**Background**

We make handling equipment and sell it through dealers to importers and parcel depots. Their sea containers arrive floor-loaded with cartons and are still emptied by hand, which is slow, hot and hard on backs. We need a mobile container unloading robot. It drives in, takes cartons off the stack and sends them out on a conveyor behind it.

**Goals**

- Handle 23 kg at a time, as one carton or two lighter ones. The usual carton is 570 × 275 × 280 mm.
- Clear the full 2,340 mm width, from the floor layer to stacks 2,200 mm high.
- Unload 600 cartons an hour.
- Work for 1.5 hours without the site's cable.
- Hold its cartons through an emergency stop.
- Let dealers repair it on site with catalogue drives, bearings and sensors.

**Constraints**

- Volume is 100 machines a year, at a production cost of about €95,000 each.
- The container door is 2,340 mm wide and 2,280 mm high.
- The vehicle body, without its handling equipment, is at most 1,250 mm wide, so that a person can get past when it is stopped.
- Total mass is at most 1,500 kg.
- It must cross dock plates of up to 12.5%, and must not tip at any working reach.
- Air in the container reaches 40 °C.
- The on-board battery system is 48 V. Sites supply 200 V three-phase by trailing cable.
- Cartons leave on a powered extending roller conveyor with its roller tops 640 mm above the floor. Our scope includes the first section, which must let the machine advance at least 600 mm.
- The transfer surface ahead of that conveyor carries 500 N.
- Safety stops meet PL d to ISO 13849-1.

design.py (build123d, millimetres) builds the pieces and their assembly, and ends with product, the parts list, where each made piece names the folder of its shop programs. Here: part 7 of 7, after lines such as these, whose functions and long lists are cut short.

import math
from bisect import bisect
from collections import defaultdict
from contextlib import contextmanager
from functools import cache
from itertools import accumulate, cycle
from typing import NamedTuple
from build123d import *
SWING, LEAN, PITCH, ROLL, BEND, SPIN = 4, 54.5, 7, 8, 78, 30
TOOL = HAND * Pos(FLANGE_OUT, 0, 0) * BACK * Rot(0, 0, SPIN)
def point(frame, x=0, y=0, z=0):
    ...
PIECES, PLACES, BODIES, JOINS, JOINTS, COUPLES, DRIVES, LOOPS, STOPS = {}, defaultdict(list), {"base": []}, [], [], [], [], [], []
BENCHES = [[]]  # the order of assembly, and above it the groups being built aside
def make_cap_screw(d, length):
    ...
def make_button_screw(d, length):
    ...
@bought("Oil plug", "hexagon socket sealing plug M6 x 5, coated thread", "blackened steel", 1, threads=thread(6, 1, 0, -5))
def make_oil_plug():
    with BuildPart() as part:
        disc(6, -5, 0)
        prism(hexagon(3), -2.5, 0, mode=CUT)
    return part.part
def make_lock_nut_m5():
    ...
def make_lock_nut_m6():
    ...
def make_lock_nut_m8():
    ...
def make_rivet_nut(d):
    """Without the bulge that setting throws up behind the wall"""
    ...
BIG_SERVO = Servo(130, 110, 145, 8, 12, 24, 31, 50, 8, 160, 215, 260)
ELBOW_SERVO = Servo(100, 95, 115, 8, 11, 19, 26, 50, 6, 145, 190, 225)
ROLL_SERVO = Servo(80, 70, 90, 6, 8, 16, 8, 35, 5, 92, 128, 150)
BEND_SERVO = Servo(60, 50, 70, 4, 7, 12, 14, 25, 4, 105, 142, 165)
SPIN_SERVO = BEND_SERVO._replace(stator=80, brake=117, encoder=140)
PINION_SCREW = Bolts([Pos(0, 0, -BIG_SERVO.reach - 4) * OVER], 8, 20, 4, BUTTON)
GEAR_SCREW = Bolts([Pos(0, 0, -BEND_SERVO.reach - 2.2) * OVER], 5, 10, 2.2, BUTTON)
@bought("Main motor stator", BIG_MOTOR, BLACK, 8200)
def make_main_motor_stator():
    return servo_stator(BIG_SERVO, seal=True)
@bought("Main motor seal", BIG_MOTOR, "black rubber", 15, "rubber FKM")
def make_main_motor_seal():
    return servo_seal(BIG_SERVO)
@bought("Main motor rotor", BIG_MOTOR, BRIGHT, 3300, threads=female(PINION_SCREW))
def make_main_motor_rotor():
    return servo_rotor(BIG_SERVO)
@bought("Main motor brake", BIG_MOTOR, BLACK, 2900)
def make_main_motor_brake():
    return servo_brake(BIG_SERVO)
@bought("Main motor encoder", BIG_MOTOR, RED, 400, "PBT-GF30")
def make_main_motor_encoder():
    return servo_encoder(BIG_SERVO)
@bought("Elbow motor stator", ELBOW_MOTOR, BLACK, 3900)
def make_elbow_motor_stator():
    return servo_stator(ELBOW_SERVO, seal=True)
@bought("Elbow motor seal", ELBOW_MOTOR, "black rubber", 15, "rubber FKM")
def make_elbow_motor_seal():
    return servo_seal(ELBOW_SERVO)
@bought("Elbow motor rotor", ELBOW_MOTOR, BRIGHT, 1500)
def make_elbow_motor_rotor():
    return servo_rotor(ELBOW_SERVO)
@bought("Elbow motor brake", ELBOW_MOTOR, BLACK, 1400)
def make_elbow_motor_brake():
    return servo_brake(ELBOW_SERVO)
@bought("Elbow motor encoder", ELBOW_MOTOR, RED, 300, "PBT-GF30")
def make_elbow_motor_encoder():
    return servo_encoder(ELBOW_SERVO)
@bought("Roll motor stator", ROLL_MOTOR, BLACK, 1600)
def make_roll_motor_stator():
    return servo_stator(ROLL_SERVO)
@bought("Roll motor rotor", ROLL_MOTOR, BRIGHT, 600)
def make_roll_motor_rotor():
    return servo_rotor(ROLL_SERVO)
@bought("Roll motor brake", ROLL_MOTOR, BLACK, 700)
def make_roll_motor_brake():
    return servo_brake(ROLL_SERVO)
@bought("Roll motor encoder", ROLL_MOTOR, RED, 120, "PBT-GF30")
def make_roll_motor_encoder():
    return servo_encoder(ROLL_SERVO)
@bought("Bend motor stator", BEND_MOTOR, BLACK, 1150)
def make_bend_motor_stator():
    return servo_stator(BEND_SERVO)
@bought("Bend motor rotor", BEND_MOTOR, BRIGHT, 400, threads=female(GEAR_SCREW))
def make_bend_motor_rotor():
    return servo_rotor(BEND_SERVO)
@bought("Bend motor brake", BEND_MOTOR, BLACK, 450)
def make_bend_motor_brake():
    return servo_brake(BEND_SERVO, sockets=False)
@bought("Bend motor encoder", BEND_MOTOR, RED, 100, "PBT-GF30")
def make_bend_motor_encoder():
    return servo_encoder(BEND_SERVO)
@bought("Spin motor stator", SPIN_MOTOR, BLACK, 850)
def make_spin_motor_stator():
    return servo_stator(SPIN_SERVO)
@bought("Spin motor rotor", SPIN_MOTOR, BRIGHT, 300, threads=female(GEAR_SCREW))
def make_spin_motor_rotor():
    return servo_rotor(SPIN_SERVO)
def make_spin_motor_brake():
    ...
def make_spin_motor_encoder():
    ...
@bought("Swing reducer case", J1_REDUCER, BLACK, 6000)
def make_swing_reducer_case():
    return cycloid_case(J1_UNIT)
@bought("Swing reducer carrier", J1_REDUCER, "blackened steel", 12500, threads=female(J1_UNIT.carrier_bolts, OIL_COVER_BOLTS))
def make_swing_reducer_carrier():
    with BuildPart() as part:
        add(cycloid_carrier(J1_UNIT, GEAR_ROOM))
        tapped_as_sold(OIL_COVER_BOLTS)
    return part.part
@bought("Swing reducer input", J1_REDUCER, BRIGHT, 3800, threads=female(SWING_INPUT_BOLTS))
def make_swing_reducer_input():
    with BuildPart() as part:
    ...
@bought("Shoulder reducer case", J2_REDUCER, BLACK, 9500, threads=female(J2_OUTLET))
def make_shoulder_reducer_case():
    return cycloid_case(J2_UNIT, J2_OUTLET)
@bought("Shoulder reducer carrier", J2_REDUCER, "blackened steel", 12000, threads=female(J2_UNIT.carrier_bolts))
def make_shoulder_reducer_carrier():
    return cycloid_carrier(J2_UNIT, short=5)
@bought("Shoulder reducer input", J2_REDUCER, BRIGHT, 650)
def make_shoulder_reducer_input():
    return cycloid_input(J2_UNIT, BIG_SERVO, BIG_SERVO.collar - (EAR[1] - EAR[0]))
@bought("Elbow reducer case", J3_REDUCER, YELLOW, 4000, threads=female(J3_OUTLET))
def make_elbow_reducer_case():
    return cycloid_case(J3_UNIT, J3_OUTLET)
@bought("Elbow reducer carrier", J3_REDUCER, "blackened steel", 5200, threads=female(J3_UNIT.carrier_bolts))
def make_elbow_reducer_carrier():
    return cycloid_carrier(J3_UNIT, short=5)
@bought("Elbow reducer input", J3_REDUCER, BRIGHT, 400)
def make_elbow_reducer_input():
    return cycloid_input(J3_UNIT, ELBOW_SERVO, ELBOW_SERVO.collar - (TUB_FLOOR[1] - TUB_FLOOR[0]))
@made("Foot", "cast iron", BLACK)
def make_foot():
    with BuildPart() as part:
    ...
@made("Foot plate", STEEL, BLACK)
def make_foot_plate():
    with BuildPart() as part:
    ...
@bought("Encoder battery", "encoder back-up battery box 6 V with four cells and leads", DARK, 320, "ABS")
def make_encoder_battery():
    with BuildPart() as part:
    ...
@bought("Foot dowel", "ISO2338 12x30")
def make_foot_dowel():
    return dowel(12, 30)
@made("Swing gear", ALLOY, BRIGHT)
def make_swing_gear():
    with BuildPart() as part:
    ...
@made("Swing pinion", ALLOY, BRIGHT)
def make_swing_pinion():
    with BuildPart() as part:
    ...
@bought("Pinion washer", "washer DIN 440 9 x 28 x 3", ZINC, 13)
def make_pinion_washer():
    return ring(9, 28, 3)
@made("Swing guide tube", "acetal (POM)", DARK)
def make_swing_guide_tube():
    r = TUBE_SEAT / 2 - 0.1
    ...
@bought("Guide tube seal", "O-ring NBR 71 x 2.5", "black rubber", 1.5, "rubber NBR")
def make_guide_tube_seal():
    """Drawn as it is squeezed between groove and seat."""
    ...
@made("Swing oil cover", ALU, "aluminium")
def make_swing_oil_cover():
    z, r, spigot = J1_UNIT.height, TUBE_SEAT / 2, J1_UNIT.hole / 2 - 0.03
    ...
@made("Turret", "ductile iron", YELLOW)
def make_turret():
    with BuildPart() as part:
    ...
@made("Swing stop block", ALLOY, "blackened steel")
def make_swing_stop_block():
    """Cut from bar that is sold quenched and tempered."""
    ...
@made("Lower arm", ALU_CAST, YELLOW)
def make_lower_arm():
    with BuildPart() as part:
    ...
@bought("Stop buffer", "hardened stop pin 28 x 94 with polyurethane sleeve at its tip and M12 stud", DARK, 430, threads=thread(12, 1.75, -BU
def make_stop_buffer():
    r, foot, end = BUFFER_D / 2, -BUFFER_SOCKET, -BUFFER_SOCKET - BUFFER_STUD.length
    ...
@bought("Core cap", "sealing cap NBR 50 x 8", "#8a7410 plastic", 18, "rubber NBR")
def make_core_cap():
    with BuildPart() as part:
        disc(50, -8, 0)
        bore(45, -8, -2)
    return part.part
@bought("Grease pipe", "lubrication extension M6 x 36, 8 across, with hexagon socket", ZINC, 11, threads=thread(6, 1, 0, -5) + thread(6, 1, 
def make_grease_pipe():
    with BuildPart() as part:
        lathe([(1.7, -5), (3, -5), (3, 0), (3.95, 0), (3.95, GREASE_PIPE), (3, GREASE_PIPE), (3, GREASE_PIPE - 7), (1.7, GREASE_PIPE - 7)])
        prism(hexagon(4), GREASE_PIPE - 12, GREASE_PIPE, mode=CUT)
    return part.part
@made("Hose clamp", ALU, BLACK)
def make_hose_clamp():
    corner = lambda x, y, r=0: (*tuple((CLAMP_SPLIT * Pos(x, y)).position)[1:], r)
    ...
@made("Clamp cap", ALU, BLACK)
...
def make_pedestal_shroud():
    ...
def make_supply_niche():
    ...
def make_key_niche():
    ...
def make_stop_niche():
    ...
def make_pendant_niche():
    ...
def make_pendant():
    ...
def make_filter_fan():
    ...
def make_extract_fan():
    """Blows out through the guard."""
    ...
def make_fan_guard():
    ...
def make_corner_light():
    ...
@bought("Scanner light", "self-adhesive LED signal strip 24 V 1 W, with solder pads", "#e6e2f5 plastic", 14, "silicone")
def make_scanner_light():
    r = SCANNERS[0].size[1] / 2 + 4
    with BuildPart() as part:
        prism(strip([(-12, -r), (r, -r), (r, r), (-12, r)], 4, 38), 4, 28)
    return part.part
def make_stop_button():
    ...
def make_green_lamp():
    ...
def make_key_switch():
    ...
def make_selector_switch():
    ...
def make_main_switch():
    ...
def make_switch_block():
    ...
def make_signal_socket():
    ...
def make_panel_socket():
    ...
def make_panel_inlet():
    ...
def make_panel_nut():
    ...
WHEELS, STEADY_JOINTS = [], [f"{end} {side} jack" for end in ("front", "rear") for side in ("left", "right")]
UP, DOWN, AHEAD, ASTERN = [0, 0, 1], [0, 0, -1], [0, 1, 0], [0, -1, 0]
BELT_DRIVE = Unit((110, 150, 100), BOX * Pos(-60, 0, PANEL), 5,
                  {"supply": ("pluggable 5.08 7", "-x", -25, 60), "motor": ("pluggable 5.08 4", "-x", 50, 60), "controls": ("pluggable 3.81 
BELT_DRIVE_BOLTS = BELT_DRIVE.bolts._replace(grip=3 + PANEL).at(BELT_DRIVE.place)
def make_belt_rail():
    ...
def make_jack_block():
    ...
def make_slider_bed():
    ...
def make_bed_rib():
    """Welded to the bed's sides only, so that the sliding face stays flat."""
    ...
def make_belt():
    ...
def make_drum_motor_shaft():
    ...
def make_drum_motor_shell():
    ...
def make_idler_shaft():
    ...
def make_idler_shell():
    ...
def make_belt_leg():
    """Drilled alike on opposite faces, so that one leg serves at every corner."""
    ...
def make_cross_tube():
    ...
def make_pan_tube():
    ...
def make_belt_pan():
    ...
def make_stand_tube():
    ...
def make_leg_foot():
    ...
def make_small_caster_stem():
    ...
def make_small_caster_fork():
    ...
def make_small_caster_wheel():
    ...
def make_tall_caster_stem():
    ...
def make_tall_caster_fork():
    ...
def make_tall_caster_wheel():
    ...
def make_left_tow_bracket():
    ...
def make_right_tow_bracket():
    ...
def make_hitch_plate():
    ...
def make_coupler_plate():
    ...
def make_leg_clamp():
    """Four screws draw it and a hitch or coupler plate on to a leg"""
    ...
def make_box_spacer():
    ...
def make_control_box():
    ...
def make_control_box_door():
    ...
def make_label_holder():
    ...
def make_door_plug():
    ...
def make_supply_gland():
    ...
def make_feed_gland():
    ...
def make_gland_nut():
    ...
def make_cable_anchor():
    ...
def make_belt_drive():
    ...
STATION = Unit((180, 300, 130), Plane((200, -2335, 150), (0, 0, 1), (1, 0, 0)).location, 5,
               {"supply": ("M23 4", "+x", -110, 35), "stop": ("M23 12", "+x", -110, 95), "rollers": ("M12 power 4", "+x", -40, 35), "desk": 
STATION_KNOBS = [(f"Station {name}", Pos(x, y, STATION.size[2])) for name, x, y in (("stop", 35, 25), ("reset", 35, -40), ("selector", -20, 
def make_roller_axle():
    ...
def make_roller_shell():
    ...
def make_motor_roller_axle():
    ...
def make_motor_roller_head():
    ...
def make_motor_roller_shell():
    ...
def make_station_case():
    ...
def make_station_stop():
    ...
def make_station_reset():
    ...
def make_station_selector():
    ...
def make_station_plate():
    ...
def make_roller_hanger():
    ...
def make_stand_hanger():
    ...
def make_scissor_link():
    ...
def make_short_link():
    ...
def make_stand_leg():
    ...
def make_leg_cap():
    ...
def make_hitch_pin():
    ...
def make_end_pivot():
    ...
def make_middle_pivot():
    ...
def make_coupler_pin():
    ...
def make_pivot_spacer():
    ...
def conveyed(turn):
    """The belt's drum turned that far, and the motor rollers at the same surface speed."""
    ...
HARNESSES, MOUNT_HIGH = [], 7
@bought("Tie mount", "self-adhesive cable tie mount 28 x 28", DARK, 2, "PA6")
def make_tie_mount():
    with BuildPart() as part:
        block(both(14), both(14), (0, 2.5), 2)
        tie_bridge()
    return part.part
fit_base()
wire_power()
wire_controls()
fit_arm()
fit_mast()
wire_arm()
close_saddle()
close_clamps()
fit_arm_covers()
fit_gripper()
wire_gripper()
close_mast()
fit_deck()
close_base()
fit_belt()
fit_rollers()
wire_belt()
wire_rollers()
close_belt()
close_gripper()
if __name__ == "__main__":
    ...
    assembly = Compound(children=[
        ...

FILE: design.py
        PLACES["Spin motor brake"][0] * make_spin_motor_brake(),  # Spin motor brake-1
        PLACES["Spin motor encoder"][0] * make_spin_motor_encoder(),  # Spin motor encoder-1
        PLACES["Tool pin"][0] * make_tool_pin(),  # Tool pin-1
        PLACES["Adapter plate"][0] * make_adapter_plate(),  # Adapter plate-1
        PLACES["Gripper hood"][0] * make_gripper_hood(),  # Gripper hood-1
        PLACES["Gripper yoke"][0] * make_gripper_yoke(),  # Gripper yoke-1
        *[place * make_button_screw(5, 12) for place in PLACES["Button screw M5x12"]],  # Button screw M5x12
        *[place * make_gripper_beam() for place in PLACES["Gripper beam"]],  # Gripper beam
        *[place * make_gripper_post() for place in PLACES["Gripper post"]],  # Gripper post
        *[place * make_cap_screw(6, 25) for place in PLACES["Cap screw M6x25"]],  # Cap screw M6x25
        *[place * make_rivet_nut(4) for place in PLACES["Rivet nut M4"]],  # Rivet nut M4
        PLACES["Gripper spine"][0] * make_gripper_spine(),  # Gripper spine-1
        *[place * make_vacuum_switch() for place in PLACES["Vacuum switch"]],  # Vacuum switch
        *[place * make_button_screw(4, 10) for place in PLACES["Button screw M4x10"]],  # Button screw M4x10
        PLACES["Valve board"][0] * make_valve_board(),  # Valve board-1
        PLACES["Flange liner"][0] * make_flange_liner(),  # Flange liner-1
        *[place * make_manifold() for place in PLACES["Manifold"]],  # Manifold

        *[place * make_washer_m6() for place in PLACES["Washer M6"]],  # Washer M6
        *[place * make_lock_nut_m6() for place in PLACES["Lock nut M6"]],  # Lock nut M6
        *[place * make_manifold_gasket() for place in PLACES["Manifold gasket"]],  # Manifold gasket
        *[place * make_manifold_lid() for place in PLACES["Manifold lid"]],  # Manifold lid
        *[place * make_zone_valve() for place in PLACES["Zone valve"]],  # Zone valve
        *[place * make_hose_elbow() for place in PLACES["Hose elbow"]],  # Hose elbow
        *[place * make_carton_eye() for place in PLACES["Carton eye"]],  # Carton eye
        *[place * make_suction_cup() for place in PLACES["Suction cup"]],  # Suction cup
        *[place * make_cap_screw(6, 30) for place in PLACES["Cap screw M6x30"]],  # Cap screw M6x30
        *[place * make_button_screw(5, 16) for place in PLACES["Button screw M5x16"]],  # Button screw M5x16
        PLACES["Mast"][0] * make_mast(),  # Mast-1
        PLACES["Mast packer"][0] * make_mast_packer(),  # Mast packer-1
        PLACES["Mast bracket"][0] * make_mast_bracket(),  # Mast bracket-1
        *[place * make_mast_sleeve() for place in PLACES["Mast sleeve"]],  # Mast sleeve
        *[place * make_cap_screw(8, 130) for place in PLACES["Cap screw M8x130"]],  # Cap screw M8x130
        *[place * make_lock_nut_m8() for place in PLACES["Lock nut M8"]],  # Lock nut M8
        *[place * make_shelf_sleeve() for place in PLACES["Shelf sleeve"]],  # Shelf sleeve
        *[place * make_camera() for place in PLACES["Camera"]],  # Camera
        *[place * make_cap_screw(10, 25) for place in PLACES["Cap screw M10x25"]],  # Cap screw M10x25
        PLACES["Sensor shelf"][0] * make_sensor_shelf(),  # Sensor shelf-1
        PLACES["Sensor head"][0] * make_sensor_head(),  # Sensor head-1
        *[place * make_lock_nut_m5() for place in PLACES["Lock nut M5"]],  # Lock nut M5
        *[place * make_cap_screw(6, 75) for place in PLACES["Cap screw M6x75"]],  # Cap screw M6x75
        *[place * make_saddle_plate() for place in PLACES["Saddle plate"]],  # Saddle plate
        *[place * make_saddle_post() for place in PLACES["Saddle post"]],  # Saddle post
        *[place * make_cap_screw(6, 80) for place in PLACES["Cap screw M6x80"]],  # Cap screw M6x80
        PLACES["Cap screw M5x60"][0] * make_cap_screw(5, 60),  # Cap screw M5x60-1
        PLACES["Clamp washer"][0] * make_clamp_washer(),  # Clamp washer-1
        *[place * make_cap_screw(5, 40) for place in PLACES["Cap screw M5x40"]],  # Cap screw M5x40
        PLACES["Forearm cover"][0] * make_forearm_cover(),  # Forearm cover-1
        PLACES["Elbow motor cover"][0] * make_elbow_motor_cover(),  # Elbow motor cover-1
        PLACES["Roll motor cover"][0] * make_roll_motor_cover(),  # Roll motor cover-1
        PLACES["Mast cap"][0] * make_mast_cap(),  # Mast cap-1
        PLACES["Deck lid"][0] * make_deck_lid(),  # Deck lid-1
        PLACES["Deck filler"][0] * make_deck_filler(),  # Deck filler-1
        *[place * make_deck_collar() for place in PLACES["Deck collar"]],  # Deck collar
        PLACES["Front panel"][0] * make_front_panel(),  # Front panel-1
        PLACES["Front ledge"][0] * make_front_ledge(),  # Front ledge-1
        PLACES["Pedestal shroud"][0] * make_pedestal_shroud(),  # Pedestal shroud-1
        PLACES["Rear panel"][0] * make_rear_panel(),  # Rear panel-1
        PLACES["Signal socket"][0] * make_signal_socket(),  # Signal socket-1
        *[place * make_panel_nut() for place in PLACES["Panel nut"]],  # Panel nut
        PLACES["Panel socket"][0] * make_panel_socket(),  # Panel socket-1
        *[place * make_corner_light() for place in PLACES["Corner light"]],  # Corner light
        PLACES["Left panel"][0] * make_left_panel(),  # Left panel-1
        PLACES["Supply niche"][0] * make_supply_niche(),  # Supply niche-1
        PLACES["Key niche"][0] * make_key_niche(),  # Key niche-1
        PLACES["Panel inlet"][0] * make_panel_inlet(),  # Panel inlet-1
        *[place * make_main_switch() for place in PLACES["Main switch"]],  # Main switch
        *[place * make_switch_block() for place in PLACES["Switch block"]],  # Switch block
        *[place * make_green_lamp() for place in PLACES["Green lamp"]],  # Green lamp
        PLACES["Key switch"][0] * make_key_switch(),  # Key switch-1
        *[place * make_stop_button() for place in PLACES["Stop button"]],  # Stop button
        *[place * make_filter_fan() for place in PLACES["Filter fan"]],  # Filter fan
        PLACES["Right panel"][0] * make_right_panel(),  # Right panel-1
        PLACES["Stop niche"][0] * make_stop_niche(),  # Stop niche-1
        PLACES["Pendant niche"][0] * make_pendant_niche(),  # Pendant niche-1
        PLACES["Extract fan"][0] * make_extract_fan(),  # Extract fan-1
        PLACES["Fan guard"][0] * make_fan_guard(),  # Fan guard-1
        PLACES["Pendant"][0] * make_pendant(),  # Pendant-1
        PLACES["Deck hatch"][0] * make_deck_hatch(),  # Deck hatch-1
        PLACES["Left tow bracket"][0] * make_left_tow_bracket(),  # Left tow bracket-1
        PLACES["Right tow bracket"][0] * make_right_tow_bracket(),  # Right tow bracket-1
        *[place * make_belt_leg() for place in PLACES["Belt leg"]],  # Belt leg
        *[place * make_cross_tube() for place in PLACES["Cross tube"]],  # Cross tube
        *[place * make_pan_tube() for place in PLACES["Pan tube"]],  # Pan tube
        *[place * make_leg_foot() for place in PLACES["Leg foot"]],  # Leg foot
        *[place * make_small_caster_stem() for place in PLACES["Small caster stem"]],  # Small caster stem
        *[place * make_small_caster_fork() for place in PLACES["Small caster fork"]],  # Small caster fork
        *[place * make_small_caster_wheel() for place in PLACES["Small caster wheel"]],  # Small caster wheel
        *[place * make_rivet_nut(6) for place in PLACES["Rivet nut M6"]],  # Rivet nut M6
        PLACES["Control box"][0] * make_control_box(),  # Control box-1
        PLACES["Supply gland"][0] * make_supply_gland(),  # Supply gland-1
        *[place * make_feed_gland() for place in PLACES["Feed gland"]],  # Feed gland
        *[place * make_gland_nut() for place in PLACES["Gland nut"]],  # Gland nut
        *[place * make_box_spacer() for place in PLACES["Box spacer"]],  # Box spacer
        *[place * make_cap_screw(6, 35) for place in PLACES["Cap screw M6x35"]],  # Cap screw M6x35
        PLACES["Belt drive"][0] * make_belt_drive(),  # Belt drive-1
        *[place * make_cable_anchor() for place in PLACES["Cable anchor"]],  # Cable anchor
        PLACES["Belt pan"][0] * make_belt_pan(),  # Belt pan-1
        *[place * make_belt_rail() for place in PLACES["Belt rail"]],  # Belt rail
        *[place * make_jack_block() for place in PLACES["Jack block"]],  # Jack block
        PLACES["Slider bed"][0] * make_slider_bed(),  # Slider bed-1
        *[place * make_bed_rib() for place in PLACES["Bed rib"]],  # Bed rib
        PLACES["Drum motor shaft"][0] * make_drum_motor_shaft(),  # Drum motor shaft-1
        PLACES["Drum motor shell"][0] * make_drum_motor_shell(),  # Drum motor shell-1
        PLACES["Idler shaft"][0] * make_idler_shaft(),  # Idler shaft-1
        PLACES["Idler shell"][0] * make_idler_shell(),  # Idler shell-1
        PLACES["Belt"][0] * make_belt(),  # Belt-1
        *[place * make_cap_screw(6, 16) for place in PLACES["Cap screw M6x16"]],  # Cap screw M6x16
        *[place * make_cap_screw(8, 20) for place in PLACES["Cap screw M8x20"]],  # Cap screw M8x20
        *[place * make_leg_clamp() for place in PLACES["Leg clamp"]],  # Leg clamp
        *[place * make_hitch_plate() for place in PLACES["Hitch plate"]],  # Hitch plate
        *[place * make_cap_screw(8, 55) for place in PLACES["Cap screw M8x55"]],  # Cap screw M8x55
        *[place * make_coupler_plate() for place in PLACES["Coupler plate"]],  # Coupler plate
        *[place * make_hitch_pin() for place in PLACES["Hitch pin"]],  # Hitch pin
        *[place * make_stand_leg() for place in PLACES["Stand leg"]],  # Stand leg
        *[place * make_stand_tube() for place in PLACES["Stand tube"]],  # Stand tube
        *[place * make_tall_caster_stem() for place in PLACES["Tall caster stem"]],  # Tall caster stem
        *[place * make_tall_caster_fork() for place in PLACES["Tall caster fork"]],  # Tall caster fork
        *[place * make_tall_caster_wheel() for place in PLACES["Tall caster wheel"]],  # Tall caster wheel
        *[place * make_leg_cap() for place in PLACES["Leg cap"]],  # Leg cap
        *[place * make_stand_hanger() for place in PLACES["Stand hanger"]],  # Stand hanger
        *[place * make_roller_axle() for place in PLACES["Roller axle"]],  # Roller axle
        *[place * make_roller_shell() for place in PLACES["Roller shell"]],  # Roller shell
        PLACES["Station plate"][0] * make_station_plate(),  # Station plate-1
        PLACES["Station case"][0] * make_station_case(),  # Station case-1
        PLACES["Station stop"][0] * make_station_stop(),  # Station stop-1
        PLACES["Station reset"][0] * make_station_reset(),  # Station reset-1
        *[place * make_station_selector() for place in PLACES["Station selector"]],  # Station selector
        *[place * make_coupler_pin() for place in PLACES["Coupler pin"]],  # Coupler pin
        *[place * make_motor_roller_axle() for place in PLACES["Motor roller axle"]],  # Motor roller axle
        *[place * make_motor_roller_shell() for place in PLACES["Motor roller shell"]],  # Motor roller shell
        *[place * make_motor_roller_head() for place in PLACES["Motor roller head"]],  # Motor roller head
        *[place * make_button_screw(5, 8) for place in PLACES["Button screw M5x8"]],  # Button screw M5x8
        *[place * make_roller_hanger() for place in PLACES["Roller hanger"]],  # Roller hanger
        *[place * make_scissor_link() for place in PLACES["Scissor link"]],  # Scissor link
        *[place * make_short_link() for place in PLACES["Short link"]],  # Short link
        *[place * make_pivot_spacer() for place in PLACES["Pivot spacer"]],  # Pivot spacer
        *[place * make_end_pivot() for place in PLACES["End pivot"]],  # End pivot
        *[place * make_middle_pivot() for place in PLACES["Middle pivot"]],  # Middle pivot
        PLACES["Control box door"][0] * make_control_box_door(),  # Control box door-1
        PLACES["Selector switch"][0] * make_selector_switch(),  # Selector switch-1
        PLACES["Label holder"][0] * make_label_holder(),  # Label holder-1
        PLACES["Door plug"][0] * make_door_plug(),  # Door plug-1
        PLACES["Gripper cover"][0] * make_gripper_cover(),  # Gripper cover-1
        *[place * make_carton() for place in PLACES["Carton"]],  # Carton
    ])
    product = {
        "name": "Container unloading robot",
        "yearly": 100,

        "pieces": PIECES, "bodies": BODIES, "joins": JOINS, "order": BENCHES[0],
        "joints": JOINTS, "couples": COUPLES, "loops": LOOPS, "stops": STOPS, "drives": DRIVES,
        # The main switch opens the three shore phases and the coil of the battery's main contactor, which lies ahead of every outlet (Shore supply, Controls).
        # Rails: battery 48 V, by fused outlets: inverter 95 A (Battery); contactor pair 42 A, and from its fuses each wheel unit 21 A (Traction); converter 4 A (Controls).
        #   Inverter 200 V three-phase: arm controller 9 A, blower starter 4.5 A, belt outlet 2 A; it charges from the shore inlet at 12 A.
        #   Belt outlet, by the control box's isolator: belt drive 1 A, conveyor station 1 A (Belt supply). Station 24 V: six motor rollers 1.25 A each (Roller 1 to 6).
        #   Converter 24 V: computer 3.8 A, stop board 2.1 A, extract fan 0.5 A (Controls). Arm controller 24 V: six brakes 0.8 A each, valve board 0.75 A; 5 V: six encoders (Arm, Slip ring).
        # J1 to J6: each motor and its brake have one screened cable from their amplifier and brake output, and each encoder one to its input (Arm).
        #   J1 (14 A) and J2 (18 A) have 4 mm2 cores and J3 (9 A) 1.5 mm2, each on an M23 socket of its own with 28 A contacts; J4 to J6 share a 10 A insert.
        # Four jacks: their own drives and brakes, 3.2 A and CAN from the wheel units' outlets, and only while the wheels stand (Jack 2, Jack 3, Controls).
        # Wheel units: their own drives, brakes and encoders, on CAN from the computer (Controls). Drum motor: the belt drive (Drum motor).
        # Blower: its starter (Blower supply), switched by an output of the arm controller that stays on in a stop, so that no carton falls (Starter coil).
        # Two cameras and the lidar: the computer's PoE ports (Arm). Two laser scanners: data to the computer, supply from the stop board (Controls).
        # Safety controller, by way of the stop board (Safety controller). In: four pulse-tested two-channel stops (right, left, pendant with the arm controller's own,
        #   conveyor station with the desk at the far end), both OSSD pairs of each scanner, the mode key, the reset button at that desk (Conveyor stop, Operator's desk), and the feedback loop
        #   through the NC contacts of all four relays and both contactors. Out: two channels, each of which cuts the wheels, the arm's amplifiers after their ramp, the belt and the rollers,
        #   and two pairs that switch the scanners' fields (Scanner fields, Controls).
        # Three filter fans and four corner lights: the stop board; ready lamp: the safety controller (Controls). Zone valves, vacuum switches and carton eyes: the valve board
        #   (Valves, Vacuum switches, Carton eyes). A carton counts as held while its zone has vacuum and the eyes over it see it.
        "harnesses": HARNESSES,
        "tolerances": {"together": [["Wrist housing", "Wrist motor plate"], ["Forearm", "Wrist motor plate"]]},  # the plate is the jig through which both castings' dowel holes are reamed
        "rolls": {"along": AHEAD, "wheels": WHEELS},
        "tools": [{"on": "Tool flange-1", "at": point(TOOL, 100, 0, -GRIP_DEEP - CUP_HEIGHT), "payload_kg": 23}],
        "carries": [{"on": ["Slider bed-1"], "newtons": 500}],
        "show": [{"move": {"roll": 200}, "seconds": 0.6},
                 {"move": dict.fromkeys(STEADY_JOINTS, STEADY_CLEAR), "seconds": 1.5},
                 {"move": {"J1": -90 - SWING, "J2": 82, "J3": 55, "J4": -ROLL, "J5": -8, "J6": SPIN}, "seconds": 1.3},
                 {"move": {"J2": 95, "J3": 57, "J5": -19}, "seconds": 0.5},
                 {"move": {"J2": 82, "J3": 55, "J5": -8, **conveyed(360)}, "seconds": 0.6},
                 {"move": {"J1": -SWING, "J2": 25, "J3": 15, "J5": 9, **conveyed(1080)}, "seconds": 1.1},
                 {"move": {"J1": 90 - SWING, "J2": 50, "J3": 55, "J4": 30, "J5": -60, "J6": -10, **conveyed(1800)}, "seconds": 1.2},
                 {"move": {"J2": 72, "J3": 80}, "seconds": 0.5},
                 {"move": {"J1": 0, "J2": 0, "J3": 0, "J4": 0, "J5": 0, "J6": 0}, "seconds": 1.3}],
        "spec": {"grams": 1310000, "volts": 48,
                 "flows": [{"of": "air", "bar": -0.35, "in": point(TOOL * m * CUPS[-2], z=4), "out": point(TOOL * m * VALVE_PORT, z=25), "bore": 4} for m in MANIFOLDS]},
    }
